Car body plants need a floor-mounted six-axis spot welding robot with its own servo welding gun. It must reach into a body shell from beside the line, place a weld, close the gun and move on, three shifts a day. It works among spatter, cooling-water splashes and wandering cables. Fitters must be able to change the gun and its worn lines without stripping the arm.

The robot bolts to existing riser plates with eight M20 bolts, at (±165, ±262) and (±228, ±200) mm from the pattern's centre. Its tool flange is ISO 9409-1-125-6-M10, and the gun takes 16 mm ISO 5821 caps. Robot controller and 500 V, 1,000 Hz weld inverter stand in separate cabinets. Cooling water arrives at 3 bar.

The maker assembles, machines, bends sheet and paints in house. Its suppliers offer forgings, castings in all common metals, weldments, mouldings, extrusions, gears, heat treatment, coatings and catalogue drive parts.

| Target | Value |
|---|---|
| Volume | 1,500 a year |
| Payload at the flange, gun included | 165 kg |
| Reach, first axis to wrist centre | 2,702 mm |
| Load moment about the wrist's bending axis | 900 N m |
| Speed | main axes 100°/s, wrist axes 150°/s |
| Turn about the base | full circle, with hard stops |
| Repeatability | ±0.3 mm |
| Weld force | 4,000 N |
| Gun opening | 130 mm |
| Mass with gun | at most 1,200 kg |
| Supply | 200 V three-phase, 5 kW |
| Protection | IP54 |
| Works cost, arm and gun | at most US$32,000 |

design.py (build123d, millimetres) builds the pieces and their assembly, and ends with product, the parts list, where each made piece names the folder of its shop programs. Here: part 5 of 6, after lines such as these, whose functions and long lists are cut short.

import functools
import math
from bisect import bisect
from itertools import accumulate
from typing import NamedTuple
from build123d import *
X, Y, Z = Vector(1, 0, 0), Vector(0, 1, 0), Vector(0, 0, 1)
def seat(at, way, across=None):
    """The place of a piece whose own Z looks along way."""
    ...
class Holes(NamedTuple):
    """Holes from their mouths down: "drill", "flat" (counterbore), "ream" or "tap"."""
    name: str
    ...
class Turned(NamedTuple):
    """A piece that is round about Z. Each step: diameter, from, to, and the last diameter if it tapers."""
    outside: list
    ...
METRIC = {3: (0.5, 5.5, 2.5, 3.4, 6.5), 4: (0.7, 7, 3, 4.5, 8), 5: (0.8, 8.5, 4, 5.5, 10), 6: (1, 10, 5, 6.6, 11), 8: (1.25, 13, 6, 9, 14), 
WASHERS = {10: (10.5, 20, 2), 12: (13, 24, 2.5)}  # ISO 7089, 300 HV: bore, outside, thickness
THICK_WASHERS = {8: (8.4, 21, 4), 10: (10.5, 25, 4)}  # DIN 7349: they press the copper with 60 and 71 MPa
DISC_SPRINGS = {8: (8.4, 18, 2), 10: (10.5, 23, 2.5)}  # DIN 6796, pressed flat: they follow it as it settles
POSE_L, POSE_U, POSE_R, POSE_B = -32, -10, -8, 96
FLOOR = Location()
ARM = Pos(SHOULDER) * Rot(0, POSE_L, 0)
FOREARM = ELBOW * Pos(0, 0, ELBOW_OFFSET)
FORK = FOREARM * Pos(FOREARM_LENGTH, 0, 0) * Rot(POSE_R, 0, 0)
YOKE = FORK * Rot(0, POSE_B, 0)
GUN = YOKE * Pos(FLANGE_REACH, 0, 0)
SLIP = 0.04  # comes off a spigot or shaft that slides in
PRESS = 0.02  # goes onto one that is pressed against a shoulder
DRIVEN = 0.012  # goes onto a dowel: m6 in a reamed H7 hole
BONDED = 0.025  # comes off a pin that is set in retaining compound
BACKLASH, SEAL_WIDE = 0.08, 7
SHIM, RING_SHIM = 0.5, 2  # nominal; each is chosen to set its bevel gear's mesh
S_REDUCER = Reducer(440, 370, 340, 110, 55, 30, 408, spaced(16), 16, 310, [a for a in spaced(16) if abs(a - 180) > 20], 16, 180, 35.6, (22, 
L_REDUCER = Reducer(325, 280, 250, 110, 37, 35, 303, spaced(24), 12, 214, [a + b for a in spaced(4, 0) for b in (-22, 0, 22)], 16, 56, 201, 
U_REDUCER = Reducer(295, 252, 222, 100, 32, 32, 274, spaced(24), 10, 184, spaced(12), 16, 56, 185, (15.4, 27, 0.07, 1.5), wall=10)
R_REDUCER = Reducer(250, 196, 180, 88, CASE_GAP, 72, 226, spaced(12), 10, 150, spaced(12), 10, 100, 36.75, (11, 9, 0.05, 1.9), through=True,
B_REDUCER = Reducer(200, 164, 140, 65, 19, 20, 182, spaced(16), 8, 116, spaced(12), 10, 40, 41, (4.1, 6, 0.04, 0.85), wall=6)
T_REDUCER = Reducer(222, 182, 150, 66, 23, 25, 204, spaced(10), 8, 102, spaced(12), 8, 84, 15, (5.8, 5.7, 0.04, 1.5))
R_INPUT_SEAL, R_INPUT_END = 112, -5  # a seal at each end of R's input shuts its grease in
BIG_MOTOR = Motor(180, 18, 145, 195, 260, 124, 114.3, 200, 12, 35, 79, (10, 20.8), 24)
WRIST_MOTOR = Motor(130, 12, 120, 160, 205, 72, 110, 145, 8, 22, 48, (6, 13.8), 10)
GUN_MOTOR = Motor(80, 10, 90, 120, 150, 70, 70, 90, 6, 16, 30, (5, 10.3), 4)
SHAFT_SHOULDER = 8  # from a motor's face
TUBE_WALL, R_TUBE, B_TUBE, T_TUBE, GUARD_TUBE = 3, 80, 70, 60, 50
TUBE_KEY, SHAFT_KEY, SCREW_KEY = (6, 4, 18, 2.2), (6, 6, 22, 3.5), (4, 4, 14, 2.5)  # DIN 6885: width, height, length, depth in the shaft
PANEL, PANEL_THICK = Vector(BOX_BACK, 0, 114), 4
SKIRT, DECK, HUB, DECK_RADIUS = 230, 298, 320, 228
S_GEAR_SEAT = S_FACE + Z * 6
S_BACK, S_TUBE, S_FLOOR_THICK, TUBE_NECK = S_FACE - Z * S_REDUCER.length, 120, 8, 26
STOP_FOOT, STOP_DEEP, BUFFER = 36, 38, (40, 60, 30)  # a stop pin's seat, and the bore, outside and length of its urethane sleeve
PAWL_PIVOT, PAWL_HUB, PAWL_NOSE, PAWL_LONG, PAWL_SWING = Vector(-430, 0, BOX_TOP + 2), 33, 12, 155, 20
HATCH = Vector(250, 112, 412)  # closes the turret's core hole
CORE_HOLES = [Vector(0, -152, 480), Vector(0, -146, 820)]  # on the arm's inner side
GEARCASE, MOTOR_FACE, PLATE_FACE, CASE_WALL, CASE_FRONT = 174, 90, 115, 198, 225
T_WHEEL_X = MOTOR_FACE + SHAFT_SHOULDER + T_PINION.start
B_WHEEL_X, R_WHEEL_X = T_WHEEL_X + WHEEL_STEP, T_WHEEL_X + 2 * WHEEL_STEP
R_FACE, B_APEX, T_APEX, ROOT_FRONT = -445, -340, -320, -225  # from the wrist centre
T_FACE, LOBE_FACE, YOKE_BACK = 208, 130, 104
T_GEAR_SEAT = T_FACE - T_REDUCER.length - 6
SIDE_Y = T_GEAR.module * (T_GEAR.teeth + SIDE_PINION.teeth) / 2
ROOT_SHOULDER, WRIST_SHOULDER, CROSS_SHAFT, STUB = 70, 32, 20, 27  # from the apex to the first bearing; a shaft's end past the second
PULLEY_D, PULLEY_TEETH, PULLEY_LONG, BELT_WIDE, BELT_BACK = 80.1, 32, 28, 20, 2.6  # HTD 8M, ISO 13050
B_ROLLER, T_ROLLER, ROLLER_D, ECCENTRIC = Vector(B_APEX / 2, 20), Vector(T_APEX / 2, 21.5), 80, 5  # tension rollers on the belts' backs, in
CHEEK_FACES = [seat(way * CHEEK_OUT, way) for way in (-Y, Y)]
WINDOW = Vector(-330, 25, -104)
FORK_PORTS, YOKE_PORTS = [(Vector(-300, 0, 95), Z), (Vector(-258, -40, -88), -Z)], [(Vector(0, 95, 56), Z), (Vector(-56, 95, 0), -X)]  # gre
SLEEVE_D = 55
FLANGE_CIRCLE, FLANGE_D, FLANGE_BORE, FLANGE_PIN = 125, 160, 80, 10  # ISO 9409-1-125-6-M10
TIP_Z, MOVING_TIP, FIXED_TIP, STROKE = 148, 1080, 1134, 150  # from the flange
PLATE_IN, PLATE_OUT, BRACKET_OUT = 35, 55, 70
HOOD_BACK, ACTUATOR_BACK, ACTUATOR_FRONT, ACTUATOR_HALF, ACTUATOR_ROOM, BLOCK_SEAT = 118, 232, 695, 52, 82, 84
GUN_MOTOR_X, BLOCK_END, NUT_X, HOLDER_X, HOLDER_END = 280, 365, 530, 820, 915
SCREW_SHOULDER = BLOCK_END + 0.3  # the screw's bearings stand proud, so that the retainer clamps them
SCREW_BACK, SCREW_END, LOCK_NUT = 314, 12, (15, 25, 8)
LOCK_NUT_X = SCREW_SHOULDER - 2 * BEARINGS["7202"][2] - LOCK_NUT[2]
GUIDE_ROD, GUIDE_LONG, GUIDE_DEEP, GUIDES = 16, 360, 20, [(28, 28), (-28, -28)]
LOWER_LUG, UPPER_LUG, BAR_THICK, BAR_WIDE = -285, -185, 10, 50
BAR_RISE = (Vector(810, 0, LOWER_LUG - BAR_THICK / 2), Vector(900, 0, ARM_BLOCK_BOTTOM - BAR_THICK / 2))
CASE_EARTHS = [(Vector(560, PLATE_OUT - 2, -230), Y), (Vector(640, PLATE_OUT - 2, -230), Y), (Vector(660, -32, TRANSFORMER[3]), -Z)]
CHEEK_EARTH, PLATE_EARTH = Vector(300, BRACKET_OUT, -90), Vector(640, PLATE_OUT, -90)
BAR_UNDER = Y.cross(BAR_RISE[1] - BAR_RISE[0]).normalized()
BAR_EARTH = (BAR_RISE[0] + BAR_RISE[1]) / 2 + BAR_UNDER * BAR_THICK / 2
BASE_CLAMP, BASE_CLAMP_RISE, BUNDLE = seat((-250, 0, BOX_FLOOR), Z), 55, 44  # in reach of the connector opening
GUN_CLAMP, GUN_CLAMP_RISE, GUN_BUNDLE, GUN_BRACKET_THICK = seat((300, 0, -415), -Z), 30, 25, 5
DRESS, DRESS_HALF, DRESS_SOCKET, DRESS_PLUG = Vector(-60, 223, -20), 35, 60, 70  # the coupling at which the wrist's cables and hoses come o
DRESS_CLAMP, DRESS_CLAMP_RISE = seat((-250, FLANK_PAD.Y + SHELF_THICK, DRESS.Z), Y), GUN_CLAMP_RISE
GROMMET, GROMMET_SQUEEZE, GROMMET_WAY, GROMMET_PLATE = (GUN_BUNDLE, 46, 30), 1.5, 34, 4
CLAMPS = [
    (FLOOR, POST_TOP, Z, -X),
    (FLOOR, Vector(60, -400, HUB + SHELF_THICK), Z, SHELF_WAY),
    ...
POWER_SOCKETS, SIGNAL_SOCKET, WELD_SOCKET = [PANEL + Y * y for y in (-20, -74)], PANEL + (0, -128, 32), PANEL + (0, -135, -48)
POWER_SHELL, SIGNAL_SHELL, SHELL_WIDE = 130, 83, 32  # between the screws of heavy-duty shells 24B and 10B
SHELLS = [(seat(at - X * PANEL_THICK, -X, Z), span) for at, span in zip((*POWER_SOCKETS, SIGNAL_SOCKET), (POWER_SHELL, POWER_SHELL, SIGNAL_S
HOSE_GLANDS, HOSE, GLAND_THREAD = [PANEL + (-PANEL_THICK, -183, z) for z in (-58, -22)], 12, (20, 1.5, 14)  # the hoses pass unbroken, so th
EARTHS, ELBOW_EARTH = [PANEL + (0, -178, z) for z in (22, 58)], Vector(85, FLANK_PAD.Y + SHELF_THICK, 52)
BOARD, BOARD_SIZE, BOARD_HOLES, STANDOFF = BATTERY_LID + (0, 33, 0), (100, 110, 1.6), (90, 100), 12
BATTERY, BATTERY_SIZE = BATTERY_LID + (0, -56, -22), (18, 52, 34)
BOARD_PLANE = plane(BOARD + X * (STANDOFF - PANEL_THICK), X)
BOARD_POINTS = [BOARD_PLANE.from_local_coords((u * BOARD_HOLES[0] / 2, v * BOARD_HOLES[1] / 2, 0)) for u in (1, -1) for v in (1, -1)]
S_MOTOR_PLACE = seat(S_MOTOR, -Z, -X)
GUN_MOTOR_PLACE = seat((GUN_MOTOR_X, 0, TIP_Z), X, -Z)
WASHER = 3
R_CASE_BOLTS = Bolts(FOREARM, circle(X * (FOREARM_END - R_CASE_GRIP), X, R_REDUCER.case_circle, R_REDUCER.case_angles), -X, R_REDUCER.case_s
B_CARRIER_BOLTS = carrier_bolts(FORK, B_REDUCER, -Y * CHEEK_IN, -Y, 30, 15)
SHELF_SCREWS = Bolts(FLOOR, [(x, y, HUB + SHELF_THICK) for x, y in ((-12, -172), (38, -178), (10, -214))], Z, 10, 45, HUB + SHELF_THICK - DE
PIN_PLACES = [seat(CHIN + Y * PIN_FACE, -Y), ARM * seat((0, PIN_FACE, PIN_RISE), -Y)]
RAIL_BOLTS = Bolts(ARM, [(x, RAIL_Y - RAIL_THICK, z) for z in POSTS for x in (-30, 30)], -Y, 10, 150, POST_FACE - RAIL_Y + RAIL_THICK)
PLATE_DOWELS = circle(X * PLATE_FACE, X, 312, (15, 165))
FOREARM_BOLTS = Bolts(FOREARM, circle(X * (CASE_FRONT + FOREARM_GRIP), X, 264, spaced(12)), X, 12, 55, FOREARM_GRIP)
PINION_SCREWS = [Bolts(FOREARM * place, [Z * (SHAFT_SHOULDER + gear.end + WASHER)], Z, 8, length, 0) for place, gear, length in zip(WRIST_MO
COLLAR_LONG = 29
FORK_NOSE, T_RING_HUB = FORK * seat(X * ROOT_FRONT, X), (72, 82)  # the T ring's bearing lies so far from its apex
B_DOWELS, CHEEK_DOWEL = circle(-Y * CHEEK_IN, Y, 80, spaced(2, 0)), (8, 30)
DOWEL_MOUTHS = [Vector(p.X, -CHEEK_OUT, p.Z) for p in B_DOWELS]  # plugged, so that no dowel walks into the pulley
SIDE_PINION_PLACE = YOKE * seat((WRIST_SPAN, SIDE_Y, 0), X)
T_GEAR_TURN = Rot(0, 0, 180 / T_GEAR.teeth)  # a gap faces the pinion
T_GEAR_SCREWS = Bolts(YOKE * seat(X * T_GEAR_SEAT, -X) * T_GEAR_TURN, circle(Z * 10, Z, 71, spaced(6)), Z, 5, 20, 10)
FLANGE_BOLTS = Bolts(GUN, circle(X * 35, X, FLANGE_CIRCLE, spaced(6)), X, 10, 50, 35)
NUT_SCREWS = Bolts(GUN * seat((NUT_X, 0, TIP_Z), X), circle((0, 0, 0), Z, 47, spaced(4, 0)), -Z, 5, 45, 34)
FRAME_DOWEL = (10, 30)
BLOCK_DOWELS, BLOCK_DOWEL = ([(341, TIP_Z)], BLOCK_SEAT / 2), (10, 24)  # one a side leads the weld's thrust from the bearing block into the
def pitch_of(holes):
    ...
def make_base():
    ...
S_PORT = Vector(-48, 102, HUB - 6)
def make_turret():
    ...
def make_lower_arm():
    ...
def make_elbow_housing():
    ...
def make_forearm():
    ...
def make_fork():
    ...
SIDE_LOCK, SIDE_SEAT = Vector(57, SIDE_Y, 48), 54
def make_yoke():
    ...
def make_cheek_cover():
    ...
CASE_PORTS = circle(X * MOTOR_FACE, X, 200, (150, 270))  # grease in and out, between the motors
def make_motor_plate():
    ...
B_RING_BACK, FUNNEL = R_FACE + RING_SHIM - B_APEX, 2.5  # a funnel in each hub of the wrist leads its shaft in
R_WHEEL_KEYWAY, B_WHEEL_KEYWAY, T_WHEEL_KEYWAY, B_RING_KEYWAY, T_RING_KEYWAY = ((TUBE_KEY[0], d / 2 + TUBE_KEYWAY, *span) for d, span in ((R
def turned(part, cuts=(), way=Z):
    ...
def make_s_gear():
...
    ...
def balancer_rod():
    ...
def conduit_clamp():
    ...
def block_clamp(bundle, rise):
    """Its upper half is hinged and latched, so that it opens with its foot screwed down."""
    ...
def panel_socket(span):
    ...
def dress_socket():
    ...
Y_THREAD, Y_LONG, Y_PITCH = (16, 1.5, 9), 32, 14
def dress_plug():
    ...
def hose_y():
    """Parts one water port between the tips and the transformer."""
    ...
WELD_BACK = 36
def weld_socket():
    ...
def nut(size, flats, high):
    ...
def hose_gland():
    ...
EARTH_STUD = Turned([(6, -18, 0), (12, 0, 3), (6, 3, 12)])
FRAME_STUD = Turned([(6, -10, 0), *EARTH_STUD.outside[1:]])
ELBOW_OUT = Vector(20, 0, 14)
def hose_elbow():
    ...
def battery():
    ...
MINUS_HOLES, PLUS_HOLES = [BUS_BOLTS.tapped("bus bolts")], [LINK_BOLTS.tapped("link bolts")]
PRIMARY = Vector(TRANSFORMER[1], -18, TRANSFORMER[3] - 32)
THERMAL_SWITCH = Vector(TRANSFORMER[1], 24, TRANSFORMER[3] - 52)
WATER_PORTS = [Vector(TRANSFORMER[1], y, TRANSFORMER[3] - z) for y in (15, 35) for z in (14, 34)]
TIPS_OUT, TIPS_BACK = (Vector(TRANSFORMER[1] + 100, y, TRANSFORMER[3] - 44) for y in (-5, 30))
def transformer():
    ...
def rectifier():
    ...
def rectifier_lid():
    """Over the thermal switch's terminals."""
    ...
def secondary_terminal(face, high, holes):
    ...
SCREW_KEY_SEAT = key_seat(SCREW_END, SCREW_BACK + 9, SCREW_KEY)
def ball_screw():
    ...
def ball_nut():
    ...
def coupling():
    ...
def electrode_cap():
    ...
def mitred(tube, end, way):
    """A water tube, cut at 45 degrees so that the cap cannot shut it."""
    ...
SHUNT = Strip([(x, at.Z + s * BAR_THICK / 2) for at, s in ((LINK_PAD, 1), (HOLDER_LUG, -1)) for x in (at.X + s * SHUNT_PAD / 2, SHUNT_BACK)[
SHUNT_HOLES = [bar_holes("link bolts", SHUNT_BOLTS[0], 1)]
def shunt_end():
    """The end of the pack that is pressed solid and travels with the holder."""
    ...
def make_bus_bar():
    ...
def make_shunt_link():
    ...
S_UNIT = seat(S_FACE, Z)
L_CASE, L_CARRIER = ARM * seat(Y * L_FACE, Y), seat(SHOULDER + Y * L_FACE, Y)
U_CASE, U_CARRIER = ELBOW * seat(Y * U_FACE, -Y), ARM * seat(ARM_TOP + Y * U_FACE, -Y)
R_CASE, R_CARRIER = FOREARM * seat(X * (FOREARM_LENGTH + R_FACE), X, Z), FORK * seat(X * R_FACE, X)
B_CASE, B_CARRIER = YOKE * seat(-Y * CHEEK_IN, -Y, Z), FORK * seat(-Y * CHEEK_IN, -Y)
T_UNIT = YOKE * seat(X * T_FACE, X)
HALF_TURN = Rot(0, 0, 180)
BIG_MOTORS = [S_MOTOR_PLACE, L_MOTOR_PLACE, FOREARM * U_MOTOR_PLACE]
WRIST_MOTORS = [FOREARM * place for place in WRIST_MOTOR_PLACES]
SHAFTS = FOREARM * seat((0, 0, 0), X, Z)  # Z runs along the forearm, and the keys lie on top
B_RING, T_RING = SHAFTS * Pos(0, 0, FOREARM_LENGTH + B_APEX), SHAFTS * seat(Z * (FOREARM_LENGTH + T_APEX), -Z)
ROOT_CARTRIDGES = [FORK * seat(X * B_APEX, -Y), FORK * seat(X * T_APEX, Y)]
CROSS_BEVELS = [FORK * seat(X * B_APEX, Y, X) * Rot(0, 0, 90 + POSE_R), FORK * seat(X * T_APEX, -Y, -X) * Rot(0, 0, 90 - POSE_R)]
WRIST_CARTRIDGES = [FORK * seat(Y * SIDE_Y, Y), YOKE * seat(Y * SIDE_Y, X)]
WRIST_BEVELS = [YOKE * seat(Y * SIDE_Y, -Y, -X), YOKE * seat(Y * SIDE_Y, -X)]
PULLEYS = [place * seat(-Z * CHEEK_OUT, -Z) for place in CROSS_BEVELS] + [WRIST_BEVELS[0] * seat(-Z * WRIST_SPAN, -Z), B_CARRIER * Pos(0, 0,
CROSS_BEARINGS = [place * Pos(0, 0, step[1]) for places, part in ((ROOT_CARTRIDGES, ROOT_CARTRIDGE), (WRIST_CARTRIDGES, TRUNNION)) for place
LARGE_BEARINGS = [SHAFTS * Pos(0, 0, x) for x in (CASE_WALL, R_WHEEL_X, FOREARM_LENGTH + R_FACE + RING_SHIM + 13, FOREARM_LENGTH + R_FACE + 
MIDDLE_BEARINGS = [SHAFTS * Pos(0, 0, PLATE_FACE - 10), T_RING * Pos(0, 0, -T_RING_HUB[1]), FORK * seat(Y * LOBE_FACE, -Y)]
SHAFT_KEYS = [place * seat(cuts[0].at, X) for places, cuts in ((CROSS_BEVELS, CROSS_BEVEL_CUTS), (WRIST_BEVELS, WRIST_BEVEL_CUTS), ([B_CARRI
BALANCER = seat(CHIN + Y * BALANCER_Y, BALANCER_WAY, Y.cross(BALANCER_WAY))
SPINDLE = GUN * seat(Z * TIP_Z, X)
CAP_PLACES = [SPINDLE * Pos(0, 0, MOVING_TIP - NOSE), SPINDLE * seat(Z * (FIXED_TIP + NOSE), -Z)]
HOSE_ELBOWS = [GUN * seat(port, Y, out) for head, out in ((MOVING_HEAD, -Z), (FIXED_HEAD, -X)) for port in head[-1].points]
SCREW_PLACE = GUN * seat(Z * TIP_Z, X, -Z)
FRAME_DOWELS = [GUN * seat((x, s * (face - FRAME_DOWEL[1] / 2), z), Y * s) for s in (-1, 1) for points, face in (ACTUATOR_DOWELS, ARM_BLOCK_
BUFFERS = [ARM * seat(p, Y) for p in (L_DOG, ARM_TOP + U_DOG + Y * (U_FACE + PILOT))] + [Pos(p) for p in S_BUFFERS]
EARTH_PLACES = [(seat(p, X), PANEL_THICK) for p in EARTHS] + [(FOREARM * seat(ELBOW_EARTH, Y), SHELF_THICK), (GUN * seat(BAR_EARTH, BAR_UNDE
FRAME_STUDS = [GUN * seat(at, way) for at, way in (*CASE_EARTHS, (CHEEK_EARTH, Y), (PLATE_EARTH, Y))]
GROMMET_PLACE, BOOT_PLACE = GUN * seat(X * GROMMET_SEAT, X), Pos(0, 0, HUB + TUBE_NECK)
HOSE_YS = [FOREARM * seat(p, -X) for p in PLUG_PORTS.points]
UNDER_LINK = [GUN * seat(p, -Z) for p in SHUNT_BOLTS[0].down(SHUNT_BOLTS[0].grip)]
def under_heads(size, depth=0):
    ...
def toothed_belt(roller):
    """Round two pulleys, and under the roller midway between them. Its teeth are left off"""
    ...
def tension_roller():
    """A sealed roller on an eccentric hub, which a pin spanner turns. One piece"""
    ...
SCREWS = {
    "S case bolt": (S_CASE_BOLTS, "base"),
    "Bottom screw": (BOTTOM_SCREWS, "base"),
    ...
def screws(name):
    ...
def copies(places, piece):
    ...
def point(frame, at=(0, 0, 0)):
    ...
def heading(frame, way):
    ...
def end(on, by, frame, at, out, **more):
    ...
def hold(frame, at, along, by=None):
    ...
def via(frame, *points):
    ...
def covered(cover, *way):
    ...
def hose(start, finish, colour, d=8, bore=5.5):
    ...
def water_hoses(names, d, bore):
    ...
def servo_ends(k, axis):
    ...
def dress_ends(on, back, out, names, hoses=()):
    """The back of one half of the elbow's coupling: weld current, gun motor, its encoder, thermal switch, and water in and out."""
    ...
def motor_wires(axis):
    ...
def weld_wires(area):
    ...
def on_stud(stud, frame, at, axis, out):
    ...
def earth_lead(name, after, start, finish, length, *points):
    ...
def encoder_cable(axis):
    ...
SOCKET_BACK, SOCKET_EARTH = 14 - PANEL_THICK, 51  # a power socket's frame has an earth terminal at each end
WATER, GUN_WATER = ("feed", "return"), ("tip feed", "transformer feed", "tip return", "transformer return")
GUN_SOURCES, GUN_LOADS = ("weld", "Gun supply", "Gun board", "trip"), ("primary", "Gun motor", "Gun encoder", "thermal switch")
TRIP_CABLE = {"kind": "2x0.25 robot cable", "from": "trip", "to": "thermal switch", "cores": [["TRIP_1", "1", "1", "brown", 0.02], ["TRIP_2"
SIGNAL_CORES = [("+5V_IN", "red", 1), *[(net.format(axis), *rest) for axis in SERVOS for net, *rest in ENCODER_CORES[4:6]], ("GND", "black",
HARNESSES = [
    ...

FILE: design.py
    {
        "name": "Wrist",
        "after": "Flange bolt-6",
        "ends": {
            **dress_ends("Dress plug-1", DRESS_PLUG, -X, GUN_SOURCES),
            **{name: end(f"Hose Y-{k // 2 + 1}", "fitting", HOSE_YS[k // 2], ((k % 2 - 0.5) * Y_PITCH, 0, Y_LONG), Z) for k, name in enumerate(GUN_WATER)},
            **servo_ends(6, "Gun"),
            "primary": end("Rectifier-1", "screw", GUN, PRIMARY, -X, pitch=12, row=heading(GUN, Y)),
            "thermal switch": end("Rectifier-1", "M8 3", GUN, THERMAL_SWITCH, -X),
            **{f"{name} port": end("Rectifier-1", "fitting", GUN, port, -X) for name, port in zip(GUN_WATER, WATER_PORTS)},
        },
        "holds": {
            "elbow": hold(FOREARM * DRESS_CLAMP, Z * DRESS_CLAMP_RISE, -X, "Dress clamp-1"),
            "flange": hold(GROMMET_PLACE, Z * GROMMET[2] / 2, Z, "Grommet-1") | {"after": "Grommet-1"},
            "gun": hold(GUN * GUN_CLAMP, Z * GUN_CLAMP_RISE, X, "Gun clamp-1"),
        },
        "runs": [
            *[covered("sleeve", name, 128, "elbow") for name in GUN_SOURCES[:2]],
            *[[name, 128, "elbow"] for name in GUN_SOURCES[2:]],
            *[[name, length, "elbow"] for name, length in zip(GUN_WATER, (96, 94, 96, 99))],
            # The lines lie loose from the clamp to the flange, so that each bends on its own radius. The loop behind the elbow gives and takes what B's bend needs.
            ["elbow", 2090, *via(FOREARM, (-345, 175, -15), (-360, 85, -5), (-260, 5, 0), (-100, 0, 0), (500, 0, 0)), *via(FORK, (ROOT_FRONT, 0, 0), (-120, 0, 0), (-40, 0, -30)), *via(YOKE, (110, 0, 0)), "flange"],
            covered("sleeve", "flange", 160, "Gun motor"),
            ["flange", 140, "Gun encoder"],
            covered("sleeve", "flange", 610, *via(GUN, (135, 0, -60), (150, 0, -185), (140, 0, -293), (200, 0, -410)), "gun"),
            covered("sleeve", "gun", 245, "primary"),
            ["gun", 210, "thermal switch"],
            *[["gun", 255, f"{name} port"] for name in GUN_WATER],
        ],
        "wires": weld_wires(25) + motor_wires("Gun"),
        "cables": [encoder_cable("Gun"), TRIP_CABLE, *water_hoses(GUN_WATER, 8, 6)],
    },
    {
        "name": "Signal lead",
        "after": "@connector plate",
        "ends": {"board": {"board": "Encoder board-1", "ref": "J8"}, "socket": end("Signal socket-1", "lead", FLOOR, SIGNAL_SOCKET + (SOCKET_BACK, 0, 10), X)},
        "runs": [["board", 380, "socket"]],
        "cables": [{"kind": "8x2x0.25 screened twisted-pair cable", "d": 9.5, "from": "board", "to": "socket", "cores": [[net, str(k), str(k), colour, amps] for k, (net, colour, amps) in enumerate(SIGNAL_CORES, 1)]}],
    },
    {
        "name": "Battery lead",
        "after": "Battery strap-1",
        "ends": {"board": {"board": "Encoder board-1", "ref": "J9"}, "battery": end("Backup battery-1", "lead", FLOOR, BATTERY + (BATTERY_SIZE[0] / 2, BATTERY_SIZE[1] / 2, 0), Y)},
        "runs": [covered("twisted", "board", 80, "battery")],
        "wires": [["BAT1", "battery.1", "board.1", "AWG24 red", 0.001], ["GND", "battery.2", "board.2", "AWG24 black", 0.001]],
    },
    earth_lead("Weld earth lead", "Earth nut-1", end("Weld socket-1", "lead", FLOOR, WELD_SOCKET + (WELD_BACK, -14, 6), X), on_stud("Earth stud-1", FLOOR, EARTHS[0], X, Y - Z * 2), 150),
    earth_lead("Earth lead", "Earth nut-3", end("Power socket-2", "lead", FLOOR, POWER_SOCKETS[1] + (SOCKET_BACK, 0, SOCKET_EARTH), X), on_stud("Earth stud-2", FLOOR, EARTHS[1], X, Y * 3 + Z), 125),
    earth_lead("Socket earth link", "Earth nut-3", *(end(f"Power socket-{k}", "lead", FLOOR, at + (SOCKET_BACK, 0, -SOCKET_EARTH), X) for k, at in enumerate(POWER_SOCKETS, 1)), 100),
    earth_lead("Elbow earth lead", "Earth nut-5", end("Dress socket-1", "lead", FOREARM, DRESS + (25, 0, DRESS_HALF), Z), on_stud("Earth stud-3", FOREARM, ELBOW_EARTH, Y, -X), 140),
    earth_lead("Cheek earth lead", "Earth nut-7", on_stud("Frame stud-1", GUN, *CASE_EARTHS[0], -X), on_stud("Frame stud-4", GUN, CHEEK_EARTH, Y, X - Z), 295),
    earth_lead("Frame earth lead", "Earth nut-7", on_stud("Frame stud-2", GUN, *CASE_EARTHS[1], Z), on_stud("Frame stud-5", GUN, PLATE_EARTH, Y, -Z), 125),
    earth_lead("Secondary earth lead", "Earth nut-7", on_stud("Frame stud-3", GUN, *CASE_EARTHS[2], X), on_stud("Earth stud-4", GUN, BAR_EARTH, BAR_UNDER, BAR_RISE[0] - BAR_RISE[1] - Y * 60), 215),
    # The tips are cooled in series: from the manifold under the rectifier to the fixed electrode, to the moving one, and back.
    *[{"name": name, "ends": {"a": start, "b": finish}, "runs": [["a", length, *via(GUN, *points), "b"]], "cables": [hose("a", "b", "red")]} for name, start, finish, length, points in (
        ("Tip feed hose", end("Rectifier-1", "fitting", GUN, TIPS_OUT, X), end("Hose elbow-4", "fitting", HOSE_ELBOWS[3], ELBOW_OUT, X), 735, [(700, 5, -355), (790, 35, -315), (880, 75, -230), (1040, 72, -70)]),
        ("Tip link hose", end("Hose elbow-3", "fitting", HOSE_ELBOWS[2], ELBOW_OUT, X), end("Hose elbow-2", "fitting", HOSE_ELBOWS[1], ELBOW_OUT, X), 595, [(1080, 68, -70), (930, 72, -100), (858, 66, 10)]),
        ("Tip return hose", end("Hose elbow-1", "fitting", HOSE_ELBOWS[0], ELBOW_OUT, X), end("Rectifier-1", "fitting", GUN, TIPS_BACK, X), 685, [(880, 80, 0), (860, 90, -180), (760, 55, -325)]))],
]

if __name__ == "__main__":
    UNITS = {"S": (S_REDUCER, S_UNIT), "L": (L_REDUCER, L_CASE), "U": (U_REDUCER, U_CASE), "R": (R_REDUCER, R_CASE), "B": (B_REDUCER, B_CASE), "T": (T_REDUCER, T_UNIT)}
    PLUGS = [place * seat(port.points[0] - port.way * 0.5, port.way) for unit, place in UNITS.values() for port in grease_ports(unit)] + [seat(S_PORT, Z)] + [FOREARM * seat(p, -X) for p in CASE_PORTS]
    PLUGS += [frame * seat(*port) for frame, ports in ((FORK, FORK_PORTS), (YOKE, YOKE_PORTS), (GUN, [(SCREW_PORT, Y)])) for port in ports]
    TUBE_KEYS = [SHAFTS * seat(cut.at, X) for shaft in (R_SHAFT, B_SHAFT, T_SHAFT) for cut in shaft_cuts(shaft)]
    SET_SCREWS = [GUN * GUN_MOTOR_PLACE * seat((-d / 2 - 12, 0, z), -X) for z, d in COUPLING_SCREWS]
    GUARD_SCREWS = [FOREARM * seat((x, 0, GUARD_TUBE / 2 + GUARD_SCREW[1]), Z) for x in (MOTOR_FACE - COLLAR_LONG / 2, GUARD[1] + 10)]
    ON_SHOULDER = Pos(0, 0, SHAFT_SHOULDER)
    assembly = Compound(children=[
        FLOOR * make_base(),  # Base-1
        FLOOR * make_bottom_cover(),  # Bottom cover-1
        BASE_CLAMP * block_clamp(BUNDLE, BASE_CLAMP_RISE),  # Base clamp-1
        FLOOR * make_connector_plate(),  # Connector plate-1
        *copies([place for place, _ in SHELLS[:2]], panel_socket(POWER_SHELL)),  # Power socket
        SHELLS[2][0] * panel_socket(SIGNAL_SHELL),  # Signal socket-1
        seat(WELD_SOCKET - X * PANEL_THICK, -X) * weld_socket(),  # Weld socket-1
        *copies([seat(p, -X) for p in HOSE_GLANDS], hose_gland()),  # Hose gland
        *copies([place for place, _ in EARTH_PLACES], turned(EARTH_STUD)),  # Earth stud
        *copies([place * side for place, thick in EARTH_PLACES for side in (seat(-Z * thick, -Z), Pos(0, 0, 4))], nut(6, 10, 5.2)),  # Earth nut
        FLOOR * make_battery_lid(),  # Battery lid-1
        *copies([seat(p - X * STANDOFF, X) for p in BOARD_POINTS], ring(3, 4.2, STANDOFF)),  # Standoff
        BOARD_PLANE.location * make_encoder_board(),  # Encoder board-1
        Pos(BATTERY) * battery(),  # Backup battery-1
        FLOOR * make_battery_strap(),  # Battery strap-1
        S_UNIT * reducer_case(S_REDUCER),  # S reducer case-1
        S_UNIT * reducer_carrier(S_REDUCER, S_FLOOR_HOLES),  # S reducer carrier-1
        S_UNIT * reducer_seal(S_REDUCER),  # S reducer seal-1
        S_UNIT * tail_seal(S_REDUCER),  # S reducer back seal-1
        S_UNIT * turned(Turned(input_steps(S_REDUCER, -100, 6), [(128, -100, 6)]), S_INPUT_HOLES),  # S reducer input-1
        Pos(S_GEAR_SEAT) * make_s_gear(),  # S centre gear-1
        Pos(S_BACK) * make_grease_floor(),  # Grease floor-1
        Pos(S_BACK + Z * TUBE_RING) * o_ring(S_TUBE, 3),  # Tube O-ring-1
        Pos(0, 0, SKIRT) * lip_seal(S_REDUCER.body, 410, 15),  # Turret seal-1
        FLOOR * make_turret(),  # Turret-1
        Pos(0, 0, HUB) * make_cable_tube(),  # Cable tube-1
        BOOT_PLACE * splash_boot(),  # Splash guard-1
        BOOT_PLACE * Pos(0, 0, -2 - CLIP_BAND[1]) * boot_clip(),  # Guard clip-1
        *copies(BIG_MOTORS, motor_stator(BIG_MOTOR)),  # Main motor
        *copies(BIG_MOTORS, motor_rotor(BIG_MOTOR)),  # Main rotor
        *copies(BIG_MOTORS, motor_brake(BIG_MOTOR)),  # Main brake
        *copies(BIG_MOTORS, motor_encoder(BIG_MOTOR)),  # Main encoder
        *copies([place * Pos(0, 0, -1.15) for place in BIG_MOTORS + WRIST_MOTORS], o_ring(120, 3)),  # Motor O-ring
        S_MOTOR_PLACE * ON_SHOULDER * make_s_pinion(),  # S pinion-1
        FLOOR * make_cable_post(),  # Cable post-1
        *copies([Pos(p) for p in SHELF_SCREWS.down(SHELF_SCREWS.grip)], ring(10.5, 24, HUB - DECK)),  # Shelf spacer
        FLOOR * make_cable_shelf(),  # Cable shelf-1
        *copies([frame * seat(at, up, run) for frame, at, up, run in CLAMPS], conduit_clamp()),  # Conduit clamp
        L_CASE * reducer_case(L_REDUCER),  # L reducer case-1
        L_CARRIER * reducer_carrier(L_REDUCER),  # L reducer carrier-1
        L_CASE * reducer_seal(L_REDUCER),  # L reducer seal-1
        L_CARRIER * HALF_TURN * keyed_input(L_REDUCER, -100, 37, [(15, -100, -90), (9, -90, -38), (BIG_MOTOR.shaft, -38, 37)], (*BIG_MOTOR.key, -20, 37)),  # L reducer input-1
        ARM * make_lower_arm(),  # Lower arm-1
        *copies([seat(HATCH, Y), *(ARM * seat(p, Y) for p in CORE_HOLES)], make_lid()),  # Core hole cover
        ARM * make_elbow_cap(),  # Elbow cap-1
        *copies([*BUFFERS, Pos(PAWL_PIVOT)], make_stop_pin()),  # Stop pin
        *copies(BUFFERS, ring(*BUFFER)),  # Stop buffer
        Pos(PAWL_PIVOT) * make_stop_pawl(),  # Stop pawl-1
        *copies(PIN_PLACES, make_balancer_pin()),  # Balancer pin
        *copies(PIN_PLACES, make_pin_cap()),  # Pin cap
        BALANCER * balancer_cylinder(),  # Balancer cylinder-1
        BALANCER * Pos(0, 0, balancer_length(POSE_L)) * balancer_rod(),  # Balancer rod-1
        *copies([ARM * seat(p, -Y) for p in RAIL_BOLTS.down(RAIL_BOLTS.grip)], make_rail_post()),  # Rail post
        ARM * make_cable_rail(),  # Cable rail-1
        U_CASE * reducer_case(U_REDUCER),  # U reducer case-1
        U_CARRIER * reducer_carrier(U_REDUCER),  # U reducer carrier-1
        U_CASE * reducer_seal(U_REDUCER),  # U reducer seal-1
        U_CASE * HALF_TURN * keyed_input(U_REDUCER, -122, -10, [(BIG_MOTOR.shaft, -122, -47), (9, -47, -20), (15, -20, -10)], (*BIG_MOTOR.key, -122, -65)),  # U reducer input-1
        FOREARM * make_elbow_housing(),  # Elbow housing-1
        FOREARM * make_motor_plate(),  # Motor plate-1
        FOREARM * seat(PLATE_DOWELS[0] - X * 10, X) * dowel(8, 20),  # Plate dowel-1
        FOREARM * seat(PLATE_DOWELS[1] - X * 10, X) * diamond_pin(8, 20, BONDED),  # Plate diamond pin-1
        *copies(WRIST_MOTORS, motor_stator(WRIST_MOTOR)),  # Wrist motor
        *copies(WRIST_MOTORS, motor_rotor(WRIST_MOTOR)),  # Wrist rotor
        *copies(WRIST_MOTORS, motor_brake(WRIST_MOTOR)),  # Wrist brake
        *copies(WRIST_MOTORS, motor_encoder(WRIST_MOTOR)),  # Wrist encoder
        WRIST_MOTORS[0] * ON_SHOULDER * make_r_pinion(),  # R pinion-1
        WRIST_MOTORS[1] * ON_SHOULDER * make_b_pinion(),  # B pinion-1
        WRIST_MOTORS[2] * ON_SHOULDER * make_t_pinion(),  # T pinion-1
        *copies([screw.frame * Pos(screw.down(WASHER)[0]) for screw in PINION_SCREWS], ring(8.4, 35, WASHER)),  # Pinion washer
        SHAFTS * Pos(0, 0, R_WHEEL_X) * make_r_wheel(),  # R gear-1
        SHAFTS * Pos(0, 0, B_WHEEL_X) * make_b_wheel(),  # B gear-1
        SHAFTS * Pos(0, 0, T_WHEEL_X) * make_t_wheel(),  # T gear-1

        *copies(LARGE_BEARINGS, inner_ring("6819")),  # Bearing 6819 inner
        *copies(LARGE_BEARINGS, outer_ring("6819")),  # Bearing 6819 outer
        *copies(MIDDLE_BEARINGS, inner_ring("6813")),  # Bearing 6813 inner
        *copies(MIDDLE_BEARINGS, outer_ring("6813")),  # Bearing 6813 outer
        *copies(CROSS_BEARINGS, inner_ring("6004")),  # Bearing 6004 inner
        *copies(CROSS_BEARINGS, outer_ring("6004")),  # Bearing 6004 outer
        FOREARM * make_bearing_keeper(),  # Bearing keeper-1
        SHAFTS * Pos(0, 0, CASE_WALL + 14) * lip_seal(95, 110, SEAL_WIDE),  # Front lip seal-1
        SHAFTS * Pos(0, 0, PLATE_FACE - 18) * lip_seal(GUARD_TUBE, 72, SEAL_WIDE),  # Rear lip seal-1
        SHAFTS * make_r_shaft(),  # R shaft-1
        SHAFTS * make_b_shaft(),  # B shaft-1
        SHAFTS * make_t_shaft(),  # T shaft-1
        *copies(TUBE_KEYS, parallel_key(TUBE_KEY)),  # Flat key
        SHAFTS * make_guard_tube(),  # Guard tube-1
        FOREARM * seat(X * MOTOR_FACE, -X) * make_guard_collar(),  # Guard collar-1
        SHAFTS * Pos(0, 0, GUARD[1] - 1) * make_guard_bell(),  # Guard bell-1
        *copies(GUARD_SCREWS, set_screw(*GUARD_SCREW)),  # Guard earth screw
        FOREARM * make_coupling_plate(),  # Coupling plate-1
        FOREARM * dress_socket(),  # Dress socket-1
        FOREARM * dress_plug(),  # Dress plug-1
        *copies(HOSE_YS, hose_y()),  # Hose Y
        FOREARM * DRESS_CLAMP * block_clamp(GUN_BUNDLE, DRESS_CLAMP_RISE),  # Dress clamp-1
        FOREARM * make_forearm(),  # Forearm-1
        *copies(FOREARM_BOLTS.washers(), ring(*WASHERS[12])),  # Forearm washer
        *copies(R_CASE_BOLTS.washers(), ring(*WASHERS[10])),  # R case washer
        *copies(B_CARRIER_BOLTS.washers(), ring(*WASHERS[10])),  # B carrier washer
        R_CASE * reducer_case(R_REDUCER),  # R reducer case-1
        R_CARRIER * reducer_carrier(R_REDUCER),  # R reducer carrier-1
        R_CASE * reducer_seal(R_REDUCER),  # R reducer seal-1
        R_CASE * tail_seal(R_REDUCER),  # R reducer back seal-1
        *copies([R_CARRIER * Pos(0, 0, z) for z in (-R_REDUCER.length, R_INPUT_END - SEAL_WIDE)], lip_seal(R_REDUCER.input, R_INPUT_SEAL, SEAL_WIDE)),  # R reducer input seal
        R_CASE * keyed_input(R_REDUCER, -88, -5, [(R_TUBE + 2 * FUNNEL, -88, FUNNEL - 88, R_TUBE), (R_TUBE, FUNNEL - 88, R_HUB_FLOOR), (76, R_HUB_FLOOR, -5)], (*R_WHEEL_KEYWAY[:2], -88, R_HUB_FLOOR)),  # R reducer input-1
        FORK * make_fork(),  # Wrist fork-1
        R_CARRIER * ring(112, 119.8, RING_SHIM),  # Bearing shim-1
        B_RING * make_b_ring_bevel(),  # B ring bevel-1
        T_RING * make_t_ring_bevel(),  # T ring bevel-1
        *copies(CROSS_BEVELS, make_cross_bevel()),  # Cross bevel
        *copies(ROOT_CARTRIDGES, make_root_cartridge()),  # Root cartridge
        *copies([place * Pos(0, 0, ROOT_CARTRIDGE.outside[2][1] - SHIM) for place in ROOT_CARTRIDGES] + [FORK_NOSE], make_cartridge_shim()),  # Cartridge shim
        FORK_NOSE * make_nose_cartridge(),  # Nose cartridge-1
        FORK_NOSE * make_nose_keeper(),  # Nose keeper-1
        *copies([place * Pos(0, 0, ROOT_CARTRIDGE.inside[1][1]) for place in ROOT_CARTRIDGES], make_long_spacer()),  # Long spacer
        *copies([place * Pos(0, 0, TRUNNION.inside[1][1]) for place in WRIST_CARTRIDGES], make_short_spacer()),  # Short spacer
        *copies(SHAFT_KEYS, parallel_key(SHAFT_KEY)),  # Key
        *copies(PULLEYS, make_pulley()),  # Pulley
        *copies(PULLEYS, make_pulley_flange()),  # Pulley flange
        FORK * CHEEK_FACES[0] * toothed_belt(B_ROLLER),  # B belt-1
        FORK * CHEEK_FACES[1] * toothed_belt(T_ROLLER),  # T belt-1
        *copies([FORK * face * Pos(at) for face, at in zip(CHEEK_FACES, (B_ROLLER, T_ROLLER))], tension_roller()),  # Tension roller
        *copies([FORK * face for face in CHEEK_FACES], make_cheek_cover()),  # Cheek cover
        FORK * seat(WINDOW, -Z) * make_lid(),  # Inspection cover-1
        FORK * seat(X * ROOT_FRONT, -X) * make_cable_mouth(),  # Cable mouth-1
        FORK * seat(X * ROOT_FRONT, -X) * lip_seal(*MOUTH_SEAL, MOUTH_SEAL_SEAT),  # Mouth lip seal-1
        B_CASE * reducer_case(B_REDUCER),  # B reducer case-1
        B_CARRIER * reducer_carrier(B_REDUCER, B_DOWEL_HOLES),  # B reducer carrier-1
        B_CASE * reducer_seal(B_REDUCER),  # B reducer seal-1
        B_CARRIER * turned(Turned([(B_REDUCER.input - SLIP, -60, B_JOURNAL - 2), (26, B_JOURNAL - 2, B_JOURNAL), (CROSS_SHAFT, B_JOURNAL, B_STUB), (CROSS_SHAFT - PRESS, B_STUB, B_STUB + STUB)]), B_INPUT_CUTS),  # B reducer input-1
        B_CARRIER * Pos(0, 0, B_JOURNAL) * inner_ring("6204"),  # Bearing 6204 inner-1
        B_CARRIER * Pos(0, 0, B_JOURNAL) * outer_ring("6204"),  # Bearing 6204 outer-1
        FORK * seat(B_DOWELS[0] + Y * 15, -Y) * pull_dowel(*CHEEK_DOWEL),  # Cheek dowel-1
        FORK * seat(B_DOWELS[1] + Y * 15, -Y) * diamond_pin(*CHEEK_DOWEL, -DRIVEN, pull_thread(*CHEEK_DOWEL)),  # Diamond pin-1
        *copies([FORK * seat(p + Y * 1.5, -Y) for p in DOWEL_MOUTHS], set_screw(10, 8, 5)),  # Dowel plug
        YOKE * make_yoke(),  # Wrist yoke-1
        WRIST_CARTRIDGES[0] * make_trunnion(),  # Trunnion-1
        WRIST_CARTRIDGES[0] * Pos(0, 0, TRUNNION.outside[2][1] - SHIM) * make_trunnion_shim(),  # Trunnion shim-1
        WRIST_CARTRIDGES[1] * make_side_cartridge(),  # Side cartridge-1
        YOKE * Pos(SIDE_LOCK.X, SIDE_Y, LOCK_APEX + LOCK_SCREW[0] / 2 - LOCK_CONE + LOCK_SCREW[1]) * set_screw(*LOCK_SCREW, LOCK_CONE),  # Lock screw-1
        *copies(WRIST_BEVELS, make_wrist_bevel()),  # Wrist bevel
        SIDE_PINION_PLACE * make_side_pinion(),  # Side pinion-1
        SIDE_PINION_PLACE * Pos(0, 0, PULLEY_LONG) * ring(6.4, 25, 2),  # Side washer-1
        T_GEAR_SCREWS.frame * make_t_gear(),  # T centre gear-1
        YOKE * seat(X * YOKE_BACK, X) * make_wrist_sleeve(),  # Wrist sleeve-1
        YOKE * seat(X * YOKE_BACK, X) * make_wrist_liner(),  # Wrist liner-1
        *copies([YOKE, YOKE * Rot(180, 0, 0)], make_cable_saddle()),  # Cable saddle
        T_UNIT * reducer_case(T_REDUCER),  # T reducer case-1
        T_UNIT * reducer_carrier(T_REDUCER),  # T reducer carrier-1
        T_UNIT * reducer_seal(T_REDUCER),  # T reducer seal-1
        T_UNIT * T_GEAR_TURN.inverse() * turned(Turned(input_steps(T_REDUCER, T_GEAR_SEAT - T_FACE, -5), [(58, T_GEAR_SEAT - T_FACE, -5)]), T_INPUT_HOLES),  # T reducer input-1
        YOKE * make_tool_flange(),  # Tool flange-1
        T_UNIT * lip_seal(SLEEVE_D, 70, SEAL_WIDE),  # Flange lip seal-1
        *copies(PLUGS, set_screw(10, 8, 5)),  # Grease plug
        GUN * seat(FLANGE_DOWEL - X * 10, X) * dowel(FLANGE_PIN, 30),  # Flange dowel-1
        GUN * seat(FLANGE_DOWEL + X * 0.5, X) * ring(DOWEL_BUSH[0] + SLIP, DOWEL_BUSH[1] + PRESS, DOWEL_BUSH[2]),  # Dowel bush-1
        GUN * make_gun_insulator(),  # Gun insulator-1
        GUN * make_gun_adapter(),  # Gun adapter-1
        *copies([GUN * seat(p, -X) for p in FLANGE_BOLTS.down(FLANGE_WASHER[2])], turned(Turned([(FLANGE_WASHER[1] + 1, 0, BUSH_COLLAR), (13, BUSH_COLLAR, 26)], [(10.5, 0, 26)], 0.3))),  # Insulating bush
        *copies([GUN * seat(p, -X) for p in FLANGE_BOLTS.points], ring(*FLANGE_WASHER)),  # Flange washer
        GROMMET_PLACE * grommet(),  # Grommet-1
        GUN * make_grommet_plate(),  # Grommet plate-1
        *copies(FRAME_DOWELS, pull_dowel(*FRAME_DOWEL)),  # Frame dowel
        *copies([GUN, GUN * Pos(0, PLATE_OUT + BRACKET_OUT, 0)], make_bracket_cheek()),  # Bracket cheek
        *copies([GUN, GUN * Pos(0, PLATE_IN + PLATE_OUT, 0)], make_side_plate()),  # Side plate
        GUN * transformer(),  # Transformer-1
        GUN * rectifier(),  # Rectifier-1
        GUN * rectifier_lid(),  # Rectifier lid-1
        *copies(FRAME_STUDS, turned(FRAME_STUD)),  # Frame stud
        *copies([place * Pos(0, 0, 4) for place in FRAME_STUDS], nut(6, 10, 5.2)),  # Frame stud nut
        GUN * make_gun_bracket(),  # Gun cable bracket-1
        GUN * GUN_CLAMP * block_clamp(GUN_BUNDLE, GUN_CLAMP_RISE),  # Gun clamp-1
        GUN * secondary_terminal(LOWER_LUG, 28, MINUS_HOLES),  # Minus terminal-1
        GUN * secondary_terminal(UPPER_LUG, -28, PLUS_HOLES),  # Plus terminal-1
        GUN * make_bus_bar(),  # Bus bar-1
        GUN * make_shunt_link(),  # Shunt link-1
        GUN * bent(SHUNT, SHUNT_HOLES),  # Shunt-1
        GUN * shunt_end(),  # Shunt end-1
        *copies([place * Pos(0, 0, THICK_WASHERS[8][2]) for place in UNDER_LINK], nut(8, 13, 6.8)),  # Shunt nut
        *copies(under_heads(10, DISC_SPRINGS[10][2]), ring(*THICK_WASHERS[10])),  # Bus washer
        *copies(under_heads(10), ring(*DISC_SPRINGS[10])),  # Bus conical washer
        *copies(under_heads(8, DISC_SPRINGS[8][2]) + UNDER_LINK, ring(*THICK_WASHERS[8])),  # Shunt washer
        *copies(under_heads(8), ring(*DISC_SPRINGS[8])),  # Shunt conical washer
        GUN * make_arm_block(),  # Arm block-1
        GUN * make_fixed_shank(),  # Fixed shank-1
        GUN * Pos(SHANK_SEAL.points[0] - Z * SHANK_SEAL.depth / 2) * o_ring(14, 2.5),  # Shank O-ring-1
        GUN * mitred(bent_tube(*WATER_TUBE[::-1], FIXED_FOOT[1] - TUBE_SEAT, FIXED_TIP + TUBE_SHORT), (FIXED_TIP + TUBE_SHORT, 0, TIP_Z), -X),  # Fixed water tube-1
        GUN * make_actuator_housing(),  # Actuator housing-1
        GUN * make_motor_hood(),  # Motor hood-1
        GUN * make_hood_end(),  # Hood end-1
        GUN * make_coupling_cover(),  # Coupling cover-1
        GUN * GUN_MOTOR_PLACE * motor_stator(GUN_MOTOR),  # Gun motor-1
        GUN * GUN_MOTOR_PLACE * motor_rotor(GUN_MOTOR),  # Gun rotor-1
        GUN * GUN_MOTOR_PLACE * motor_brake(GUN_MOTOR),  # Gun brake-1
        GUN * GUN_MOTOR_PLACE * motor_encoder(GUN_MOTOR),  # Gun encoder-1
        GUN * GUN_MOTOR_PLACE * coupling(),  # Coupling-1
        *copies(SET_SCREWS, set_screw(5, 12, 2.5)),  # Coupling screw
        GUN * make_bearing_block(),  # Bearing block-1
        *copies([GUN * seat((x, s * (ACTUATOR_HALF - BLOCK_DOWEL[1]), z), Y * s) for s in (-1, 1) for x, z in BLOCK_DOWELS[0]], pull_dowel(*BLOCK_DOWEL)),  # Block dowel
        *copies([SPINDLE * Pos(0, 0, SCREW_SHOULDER - x) for x in (11, 22)], inner_ring("7202")),  # Bearing 7202 inner
        *copies([SPINDLE * Pos(0, 0, SCREW_SHOULDER - x) for x in (11, 22)], outer_ring("7202")),  # Bearing 7202 outer
        GUN * make_bearing_retainer(),  # Bearing retainer-1
        SCREW_PLACE * ball_screw(),  # Ball screw-1
        SCREW_PLACE * Pos(0, 0, LOCK_NUT_X) * ring(*LOCK_NUT),  # Bearing lock nut-1
        SCREW_PLACE * seat(SCREW_KEY_SEAT.at, X) * parallel_key(SCREW_KEY),  # Coupling key-1
        *copies([SPINDLE * Pos(*at, BLOCK_END - GUIDE_DEEP) for at in GUIDES], turned(Turned([(GUIDE_ROD - BONDED, 0, GUIDE_LONG)], edge=1))),  # Guide rod
        NUT_SCREWS.frame * ball_nut(),  # Ball nut-1
        NUT_SCREWS.frame * make_slide(),  # Slide-1
        NUT_SCREWS.frame * make_push_rod(),  # Push rod-1
        GUN * make_gland(),  # Rod guide-1
        SPINDLE * Pos(0, 0, ACTUATOR_FRONT + GLAND_THICK) * turned(GUIDE_BUSH),  # Guide bush-1
        SPINDLE * Pos(0, 0, ACTUATOR_FRONT + GLAND_THICK) * lip_seal(ROD, 48, 5, -4),  # Rod scraper-1
        SPINDLE * Pos(0, 0, HOLDER_X) * make_rod_insulator(),  # Rod insulator-1
        GUN * make_moving_holder(),  # Moving holder-1
        SPINDLE * make_moving_shank(),  # Moving shank-1
        SPINDLE * seat(Z * (MOVING_TIP - TUBE_SHORT), -Z) * mitred(ring(*WATER_TUBE, MOVING_TIP - TUBE_SHORT - MOVING_FOOT[1] + DRAW + TUBE_SEAT), (0, 0, 0), -Z),  # Moving water tube-1
        GUN * seat((HOLDER_X + CROSS_PIN_IN, HOLDER_HALF, TIP_Z), -Y) * dowel(CROSS_PIN - BONDED, 2 * HOLDER_HALF),  # Cross pin-1
        *copies(CAP_PLACES, turned(CAP_ADAPTER)),  # Cap adapter
        *copies(CAP_PLACES, electrode_cap()),  # Electrode cap
        *copies(HOSE_ELBOWS, hose_elbow()),  # Hose elbow
        *screws("S case bolt"),  # S case bolt
        *screws("Bottom screw"),  # Bottom screw
        *screws("Base clamp screw"),  # Base clamp screw
        *screws("Connector plate screw"),  # Connector plate screw
        *screws("Socket screw"),  # Socket screw
        *screws("Board screw"),  # Board screw
        *screws("Strap screw"),  # Strap screw
        *screws("Battery lid screw"),  # Battery lid screw
        *screws("S carrier bolt"),  # S carrier bolt
        *screws("L carrier bolt"),  # L carrier bolt
        *screws("S motor bolt"),  # S motor bolt
        *screws("L motor bolt"),  # L motor bolt
        *screws("Tube screw"),  # Tube screw
        *screws("Grease floor screw"),  # Grease floor screw
        *screws("Post screw with thread lock"),  # Post screw with thread lock
        *screws("Shelf screw"),  # Shelf screw
        *screws("Hatch screw"),  # Hatch screw
        *screws("Lower pin screw"),  # Lower pin screw
        *screws("Turret clamp screw"),  # Turret clamp screw
        *screws("S gear screw"),  # S gear screw
        *screws("S pinion screw with thread lock"),  # S pinion screw with thread lock
        *screws("L input screw with thread lock"),  # L input screw with thread lock
        *screws("U input screw with thread lock"),  # U input screw with thread lock
        *screws("L case bolt"),  # L case bolt
        *screws("U carrier bolt"),  # U carrier bolt
        *screws("Upper pin screw"),  # Upper pin screw
        *screws("Lid screw"),  # Lid screw
        *screws("Elbow cap screw"),  # Elbow cap screw
        *screws("Rail bolt"),  # Rail bolt
        *screws("Rail clamp screw"),  # Rail clamp screw
        *screws("U case bolt"),  # U case bolt
        *screws("U motor bolt"),  # U motor bolt
        *screws("Wrist motor bolt"),  # Wrist motor bolt
        *screws("Motor plate bolt"),  # Motor plate bolt
        *screws("Forearm bolt"),  # Forearm bolt
        *screws("R case bolt"),  # R case bolt
        *screws("Collar screw"),  # Collar screw
        *screws("Keeper screw with thread lock"),  # Keeper screw with thread lock
        *screws("Coupling plate screw"),  # Coupling plate screw
        *screws("Dress socket screw"),  # Dress socket screw
        *screws("Dress clamp screw"),  # Dress clamp screw
        *screws("Belly clamp screw"),  # Belly clamp screw
        *screws("Flank clamp screw"),  # Flank clamp screw
        *screws("R pinion screw with thread lock"),  # R pinion screw with thread lock
        *screws("B pinion screw with thread lock"),  # B pinion screw with thread lock
        *screws("T pinion screw with thread lock"),  # T pinion screw with thread lock
        *screws("R carrier bolt"),  # R carrier bolt
        *screws("B carrier bolt"),  # B carrier bolt
        *screws("B cartridge screw"),  # B cartridge screw
        *screws("T cartridge screw"),  # T cartridge screw
        *screws("Trunnion screw"),  # Trunnion screw
        *screws("Near cover screw"),  # Near cover screw
        *screws("Far cover screw"),  # Far cover screw
        *screws("B roller screw"),  # B roller screw
        *screws("T roller screw"),  # T roller screw
        *screws("Inspection screw"),  # Inspection screw
        *screws("Mouth screw with thread lock"),  # Mouth screw with thread lock
        *screws("Saddle screw with thread lock"),  # Saddle screw with thread lock
        *screws("Nose cartridge screw"),  # Nose cartridge screw
        *screws("Nose keeper screw with thread lock"),  # Nose keeper screw with thread lock
        *screws("B cross screw with thread lock"),  # B cross screw with thread lock
        *screws("T cross screw with thread lock"),  # T cross screw with thread lock
        *screws("T wrist screw with thread lock"),  # T wrist screw with thread lock
        *screws("B input screw with thread lock"),  # B input screw with thread lock
        *screws("B case bolt"),  # B case bolt
        *screws("T case bolt"),  # T case bolt
        *screws("Side pinion screw with thread lock"),  # Side pinion screw with thread lock
        *screws("T gear screw"),  # T gear screw
        *screws("T carrier bolt"),  # T carrier bolt
        *screws("Flange bolt"),  # Flange bolt
        *screws("Grommet screw"),  # Grommet screw
        *screws("Gun motor bolt"),  # Gun motor bolt
        *screws("Near lug bolt"),  # Near lug bolt
        *screws("Far lug bolt"),  # Far lug bolt
        *screws("Near bracket bolt"),  # Near bracket bolt
        *screws("Far bracket bolt"),  # Far bracket bolt
        *screws("Near transformer bolt"),  # Near transformer bolt
        *screws("Far transformer bolt"),  # Far transformer bolt
        *screws("Near actuator bolt"),  # Near actuator bolt
        *screws("Far actuator bolt"),  # Far actuator bolt
        *screws("Near arm bolt"),  # Near arm bolt
        *screws("Far arm bolt"),  # Far arm bolt
        *screws("Near block screw"),  # Near block screw
        *screws("Far block screw"),  # Far block screw
        *screws("Shank bolt"),  # Shank bolt
        *screws("Gun bracket screw"),  # Gun bracket screw
        *screws("Gun clamp screw"),  # Gun clamp screw
        *screws("Hood screw"),  # Hood screw
        *screws("Coupling cover screw"),  # Coupling cover screw
        *screws("Gland screw"),  # Gland screw
        *screws("Retainer screw with thread lock"),  # Retainer screw with thread lock
        *screws("Bus bolt"),  # Bus bolt
        *screws("Bus end bolt"),  # Bus end bolt
        *screws("Link bolt"),  # Link bolt
        *screws("Fixed shunt bolt"),  # Fixed shunt bolt
        *screws("Moving shunt bolt"),  # Moving shunt bolt
        *screws("Nut screw"),  # Nut screw
    ])

    def named(text):
        """Copies from a list such as "Turret, Pulley 1 2"; a name alone is its first copy."""
        names = []
        for item in text.split(", "):
            words = item.split()
            numbers = [w for w in words if w.isdigit() and len(w) < 3]
            piece = " ".join(w for w in words if w not in numbers)
            names += [item] if item.startswith("@") else [f"{piece}-{n}" for n in numbers or [1]]
        return names

    def several(name, last, first=1):
        return " ".join([name, *map(str, range(first, last + 1))])

    def every(name):
        return [f"{name}-{k + 1}" for k in range(len(SCREWS[name][0].points))]

    def put(text, frame=FLOOR, way=None, travel=150):
        return {"put": named(text), **({"from": heading(frame, way), "travel": travel} if way else {})}

    def drive(*names):
        return [{"put": every(name), "from": heading(SCREWS[name][0].frame, SCREWS[name][0].way), "travel": SCREWS[name][0].length + 5} for name in names]

    def drive_singly(name, travel):
        return [{**drive(name)[0], "put": [copy], "travel": travel} for copy in every(name)]

    def drive_from_side(name, travel, *sides):
        bolts = SCREWS[name][0]
        return [{"put": [copy], "path": [heading(bolts.frame, bolts.way * travel), heading(bolts.frame, side * 150)]} for copy, side in zip(every(name), sides)]

    def with_washers(name, washer):
        bolts = SCREWS[name][0]
        return [put(f"{washer} {k + 1}", bolts.frame, bolts.way, 20) for k in range(len(bolts.points))] + drive_singly(name, bolts.length + 5)

    def on_copper(name, kind, first):
        """A pair of the weld circuit's bolts, on their washers."""
        return [put(several(f"{kind} {washer}", first + 1, first), GUN, SCREWS[name][0].way, 20) for washer in ("washer", "conical washer")] + drive(name)

    def group(name, *steps):
        return {"group": name, "steps": list(steps)}

    def bearing(size, k):
        return f"Bearing {size} inner {k}, Bearing {size} outer {k}"

    def motor(kind, k):
        return ", ".join(f"{kind} {part} {k}" for part in ("motor", "rotor", "brake", "encoder"))

    def plugged(axis, *more):
        """A reducer, with its two grease plugs. The input gears of L, U and B go in later."""
        first = 2 * list(UNITS).index(axis)
        parts = ["case", "carrier", "seal", *{"S": ["back seal", "input"], "R": ["back seal", "input", "input seal 1 2"], "T": ["input"]}.get(axis, [])]
        return group(f"{axis} reducer", put(", ".join(f"{axis} reducer {part}" for part in parts)), *[put(f"Grease plug {k + 1}", PLUGS[k], Z, 20) for k in (first, first + 1)], *more)

    def cartridge(name, housing, place, gear, spacer, k, *more):
        """A bevel shaft in its housing, on the k-th pair of bearings."""
        return group(name, put(housing), put(bearing(6004, 2 * k - 1), place, -Z, 30), put(spacer, place, Z, 100), put(bearing(6004, 2 * k), place, Z, 30), put(gear, place, -Z, 140), put(f"Key {k}", SHAFT_KEYS[k - 1], Z, 80), *more)

    def pulley(k):
        return put(f"Pulley {k}", PULLEYS[k - 1], Z, 40)

    def made(folder, material, finish):
        return {"folder": folder, "material": material, "finish": finish}

    def female(cuts):
        return [{"male": False, "d": cut.d, "pitch": pitch_of(cut), "from": list(Vector(p)), "to": list(Vector(p) - cut.way * cut.depth)} for cut in cuts if isinstance(cut, Holes) and cut.kind == "tap" for p in cut.points]

    def male(d, pitch, length):
        return [{"male": True, "d": d, "pitch": pitch, "from": [0, 0, 0], "to": [0, 0, -length]}]

    def stud_threads(stud):
        return [{"male": True, "d": d, "pitch": METRIC[d][0], "from": [0, 0, a], "to": [0, 0, b]} for d, a, b in stud.outside[::2]]

    def bought(name, finish, grams, threads=(), material="steel", **more):
        return {"bought": name, "finish": finish, "material": material, "grams": round(grams), **({"threads": list(threads)} if threads else {}), **more}

    def hinge(name, on, moves, frame, at, axis, limits=None, pose=0):
        return {"name": name, "type": "hinge", "on": on, "moves": moves, "at": point(frame, at), "axis": heading(frame, axis), **({"range": [v - pose for v in limits]} if limits else {})}

    def spinner(name, on, frame, axis=Z, at=(0, 0, 0)):
        return hinge(name, on, name, frame, at, axis)

    def couple(follows, leader, ratio, between, **more):
        return {"follows": follows, "drive": leader, "ratio": ratio, "between": named(between), **more}

    BLUE, BLACK, CREAM, SKY = "#2350b4 paint", "black paint", "#e2d8ae paint", "#2f6fc6 paint"
    IRON, CAST_ALU, ALU, GEAR_STEEL, SHEET, PLATE = "ductile iron", "aluminium A356", "aluminium 6061-T6", "case-hardening steel 16MnCr5", "steel DC01", "mild steel S235"
    REDUCER_NAMES = {
        "S": "hollow cycloidal reducer 440 mm, 35.6:1, 3140 N m, with main bearings and a seal at each end",
        "L": "cycloidal reducer 325 mm, 201:1, 4900 N m, with main bearings",
        "U": "cycloidal reducer 295 mm, 185:1, 3720 N m, with main bearings",
        "R": "hollow cycloidal reducer 250 mm, 36.75:1, 980 N m, sealed, with cross-roller main bearing",  # it must bear 5000 N m of tilt: the rated load gives 2000 at rest
        "B": "cycloidal reducer 200 mm, 41:1, 1000 N m, with main bearings",
        "T": "hollow single-stage cycloidal reducer 222 mm, 15:1, 620 N m, with main bearings",
    }
    # Robot servos: rated torque at 1500 rpm (the gun's at 3000), and wound for 4000 rpm at the top. The axes' full speeds take 3340 to 3980 rpm.
    MOTOR_NAMES = {
        "Main": (BIG_MOTOR, "AC servo motor 200 V 4.4 kW, 28.4 N m, with 24 V brake 43 N m and absolute encoder"),
        "Wrist": (WRIST_MOTOR, "AC servo motor 200 V 1.8 kW, 11.5 N m, with 24 V brake 20 N m and absolute encoder"),
        "Gun": (GUN_MOTOR, "AC servo motor 200 V 1.2 kW, 4 N m, with 24 V brake 4 N m and absolute encoder"),
    }
    GAS_SPRING, WELD_UNIT, BALL_SCREW = "gas spring balancer 23 kN, 170 mm stroke, with needle bearings in its eyes", "welding transformer 1000 Hz 90 kVA, water cooled, with rectifier and thermal switch, case bonded to its earth terminal", "ball screw 20 x 5 with flanged nut"
    GAP = FIXED_TIP - MOVING_TIP

    product = {
        "name": "Six-axis spot welding robot arm with servo C-gun",
        "yearly": 1500,
        "pieces": {
            "Base": made("base", "cast iron", BLUE),
            "Turret": made("turret", IRON, BLUE),
            "Lower arm": made("lower_arm", IRON, BLUE),
            "Elbow housing": made("elbow_housing", CAST_ALU, BLUE),
            "Motor plate": made("motor_plate", CAST_ALU, BLUE),
            "Forearm": made("forearm", CAST_ALU, BLUE),
            "Wrist fork": made("fork", CAST_ALU, BLUE),
            "Wrist yoke": made("yoke", CAST_ALU, BLUE),
            "Cheek cover": made("cheek_cover", CAST_ALU, BLUE),
            "Bottom cover": made("bottom_cover", SHEET, BLUE),
            "Connector plate": made("connector_plate", PLATE, BLUE),
            "Battery lid": made("battery_lid", PLATE, BLUE),
            "Core hole cover": made("lid", SHEET, BLUE),
            "Inspection cover": made("lid", SHEET, "#b4b6b0 paint"),
            "Elbow cap": made("elbow_cap", SHEET, BLUE),
            "Pin cap": made("pin_cap", PLATE, BLUE),
            "Battery strap": made("battery_strap", SHEET, "zinc steel"),
            "Cable post": made("cable_post", PLATE, BLACK),
            "Cable shelf": made("cable_shelf", PLATE, BLACK),
            "Cable rail": made("cable_rail", PLATE, BLACK),
            "Rail post": made("rail_post", PLATE, BLACK),
            "Encoder board": made("encoder_board", "FR4", "green plastic"),
            "Cable tube": made("cable_tube", PLATE, "blackened steel"),
            "Grease floor": made("grease_floor", ALU, "aluminium"),
            "Balancer pin": made("balancer_pin", GEAR_STEEL, "steel"),
            "Stop pin": made("stop_pin", "alloy steel 42CrMo4", "blackened steel"),
            "Stop pawl": made("stop_pawl", "steel C45", BLUE),
            "Coupling plate": made("coupling_plate", PLATE, "zinc steel"),
            "Gun cable bracket": made("gun_bracket", PLATE, BLACK),
            "Bearing keeper": made("bearing_keeper", SHEET, "zinc steel"),
            "Nose keeper": made("nose_keeper", SHEET, "zinc steel"),
